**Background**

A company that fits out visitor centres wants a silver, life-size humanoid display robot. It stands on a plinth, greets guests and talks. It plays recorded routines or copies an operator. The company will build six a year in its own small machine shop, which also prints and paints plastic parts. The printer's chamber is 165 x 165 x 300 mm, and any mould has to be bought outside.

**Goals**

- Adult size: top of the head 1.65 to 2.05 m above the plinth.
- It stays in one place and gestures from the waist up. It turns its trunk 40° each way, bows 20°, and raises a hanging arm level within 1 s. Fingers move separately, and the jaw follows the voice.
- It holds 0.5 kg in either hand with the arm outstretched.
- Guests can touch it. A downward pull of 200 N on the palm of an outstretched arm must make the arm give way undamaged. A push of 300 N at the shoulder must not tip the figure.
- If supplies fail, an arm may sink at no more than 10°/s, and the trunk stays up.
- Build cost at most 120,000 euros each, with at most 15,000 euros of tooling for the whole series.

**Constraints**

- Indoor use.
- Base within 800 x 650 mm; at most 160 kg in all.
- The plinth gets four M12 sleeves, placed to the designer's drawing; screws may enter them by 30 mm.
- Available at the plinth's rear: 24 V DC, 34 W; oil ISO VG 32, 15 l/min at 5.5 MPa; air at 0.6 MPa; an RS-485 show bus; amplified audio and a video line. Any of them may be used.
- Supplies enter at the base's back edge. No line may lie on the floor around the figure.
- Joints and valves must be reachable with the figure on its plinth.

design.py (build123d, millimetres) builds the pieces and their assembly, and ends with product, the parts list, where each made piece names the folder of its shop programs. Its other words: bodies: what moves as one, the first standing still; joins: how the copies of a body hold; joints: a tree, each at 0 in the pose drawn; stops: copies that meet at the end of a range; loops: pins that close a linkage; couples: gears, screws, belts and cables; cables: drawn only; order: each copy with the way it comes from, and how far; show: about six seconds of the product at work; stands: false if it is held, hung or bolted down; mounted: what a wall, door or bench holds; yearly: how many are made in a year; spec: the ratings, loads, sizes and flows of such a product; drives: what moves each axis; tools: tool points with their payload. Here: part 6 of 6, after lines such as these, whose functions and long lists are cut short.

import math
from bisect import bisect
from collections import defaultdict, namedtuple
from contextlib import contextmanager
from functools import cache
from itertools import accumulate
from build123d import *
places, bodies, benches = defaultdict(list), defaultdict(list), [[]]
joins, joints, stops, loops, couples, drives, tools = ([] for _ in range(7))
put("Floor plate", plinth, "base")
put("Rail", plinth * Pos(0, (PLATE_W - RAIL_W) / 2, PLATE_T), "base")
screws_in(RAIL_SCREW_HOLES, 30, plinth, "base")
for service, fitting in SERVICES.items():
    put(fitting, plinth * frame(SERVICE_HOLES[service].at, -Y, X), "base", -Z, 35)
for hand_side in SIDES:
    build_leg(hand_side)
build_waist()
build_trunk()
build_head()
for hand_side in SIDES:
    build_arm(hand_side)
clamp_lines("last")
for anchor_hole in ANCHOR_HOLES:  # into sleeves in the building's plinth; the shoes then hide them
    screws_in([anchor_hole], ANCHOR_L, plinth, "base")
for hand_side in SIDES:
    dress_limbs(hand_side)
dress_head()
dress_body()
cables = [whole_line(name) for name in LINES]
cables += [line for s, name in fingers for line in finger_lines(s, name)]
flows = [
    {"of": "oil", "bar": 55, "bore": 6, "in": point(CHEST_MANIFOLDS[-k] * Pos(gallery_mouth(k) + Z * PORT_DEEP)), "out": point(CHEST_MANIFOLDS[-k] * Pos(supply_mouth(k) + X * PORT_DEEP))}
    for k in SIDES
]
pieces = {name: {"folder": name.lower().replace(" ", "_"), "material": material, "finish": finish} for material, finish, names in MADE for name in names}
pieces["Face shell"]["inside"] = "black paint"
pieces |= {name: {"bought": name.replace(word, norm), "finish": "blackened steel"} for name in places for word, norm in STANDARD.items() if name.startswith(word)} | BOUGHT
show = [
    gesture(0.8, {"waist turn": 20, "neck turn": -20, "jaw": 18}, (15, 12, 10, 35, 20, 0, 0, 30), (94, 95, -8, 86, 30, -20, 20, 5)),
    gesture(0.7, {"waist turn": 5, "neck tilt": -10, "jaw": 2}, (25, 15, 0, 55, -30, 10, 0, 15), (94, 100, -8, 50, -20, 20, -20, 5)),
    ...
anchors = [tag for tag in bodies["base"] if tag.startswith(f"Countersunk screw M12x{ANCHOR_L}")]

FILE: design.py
product = {
    "name": "Servo-hydraulic greeter figure",
    "yearly": 6,
    "pieces": pieces,
    "bodies": dict(bodies),
    "joins": joins,
    "joints": joints,
    "stops": stops,
    "loops": loops,
    "couples": couples,
    "drives": drives,
    "tools": tools,
    # Oil, air and the main cable are connected at the plate's back edge, and run in its ducts to the feet.
    # Oil ISO VG 32 at 40 C, 5.5 MPa and 15 l/min, from a pump in another room: right foot, chest manifolds, arm manifolds; a servo valve and two hoses for each drive.
    # Each valve is sized to its axis, so that none can run far over its rated speed. Under each lies a plate with two cross-port reliefs at 6 MPa; the waist's cylinders have their own.
    # 24 V, 1.4 A at most, fused at 3 A in the show cabinet: left foot, main cable, jaw servo (0.5 A), camera, microphone, and four valve cards in a chain.
    # Each card has a 1.1 A fuse and a diode against reversed leads; the two arm cards also feed the air valve blocks (0.1 A each).
    # 5 V 0.2 A from each card's regulator: its controller and five position sensors. A card's harness carries five valve coils (8 mA either way, each from a current loop in steps of 4 uA) and their sensors.
    # A broken sensor lead reads 0 V, outside the sensors' 0.5 to 4.5 V; the card then cuts the current of its coils, and their valves centre.
    # RS-485 runs with the 24 V to cards, air valves and jaw servo. The cabinet's amplifier feeds the loudspeaker through the main cable.
    # Air, 0.6 MPa: left foot, air valve blocks, five tubes in one sleeve to each palm. Beside it a lead gives the five cylinders' sensors 5 V from the block, which steers each finger by its signal.
    # The stop buttons act in the cabinet: they dump the oil pressure and cut the 24 V; check valves then hold the waist, and the servo valves centre and shut in the sealed vanes' oil up to the reliefs' setting, so that an arm sinks at about 6 deg/s.
    "cables": cables,
    "order": benches[0],
    "show": show,
    "stands": False,
    "mounted": ["Floor plate-1", *anchors],
    # The mass is an estimate: 80 kg for the figure, 65 kg for its floor plate and rail
    "spec": {"grams": 145000, "volts": 24, "watts": 34, "flows": flows},
}
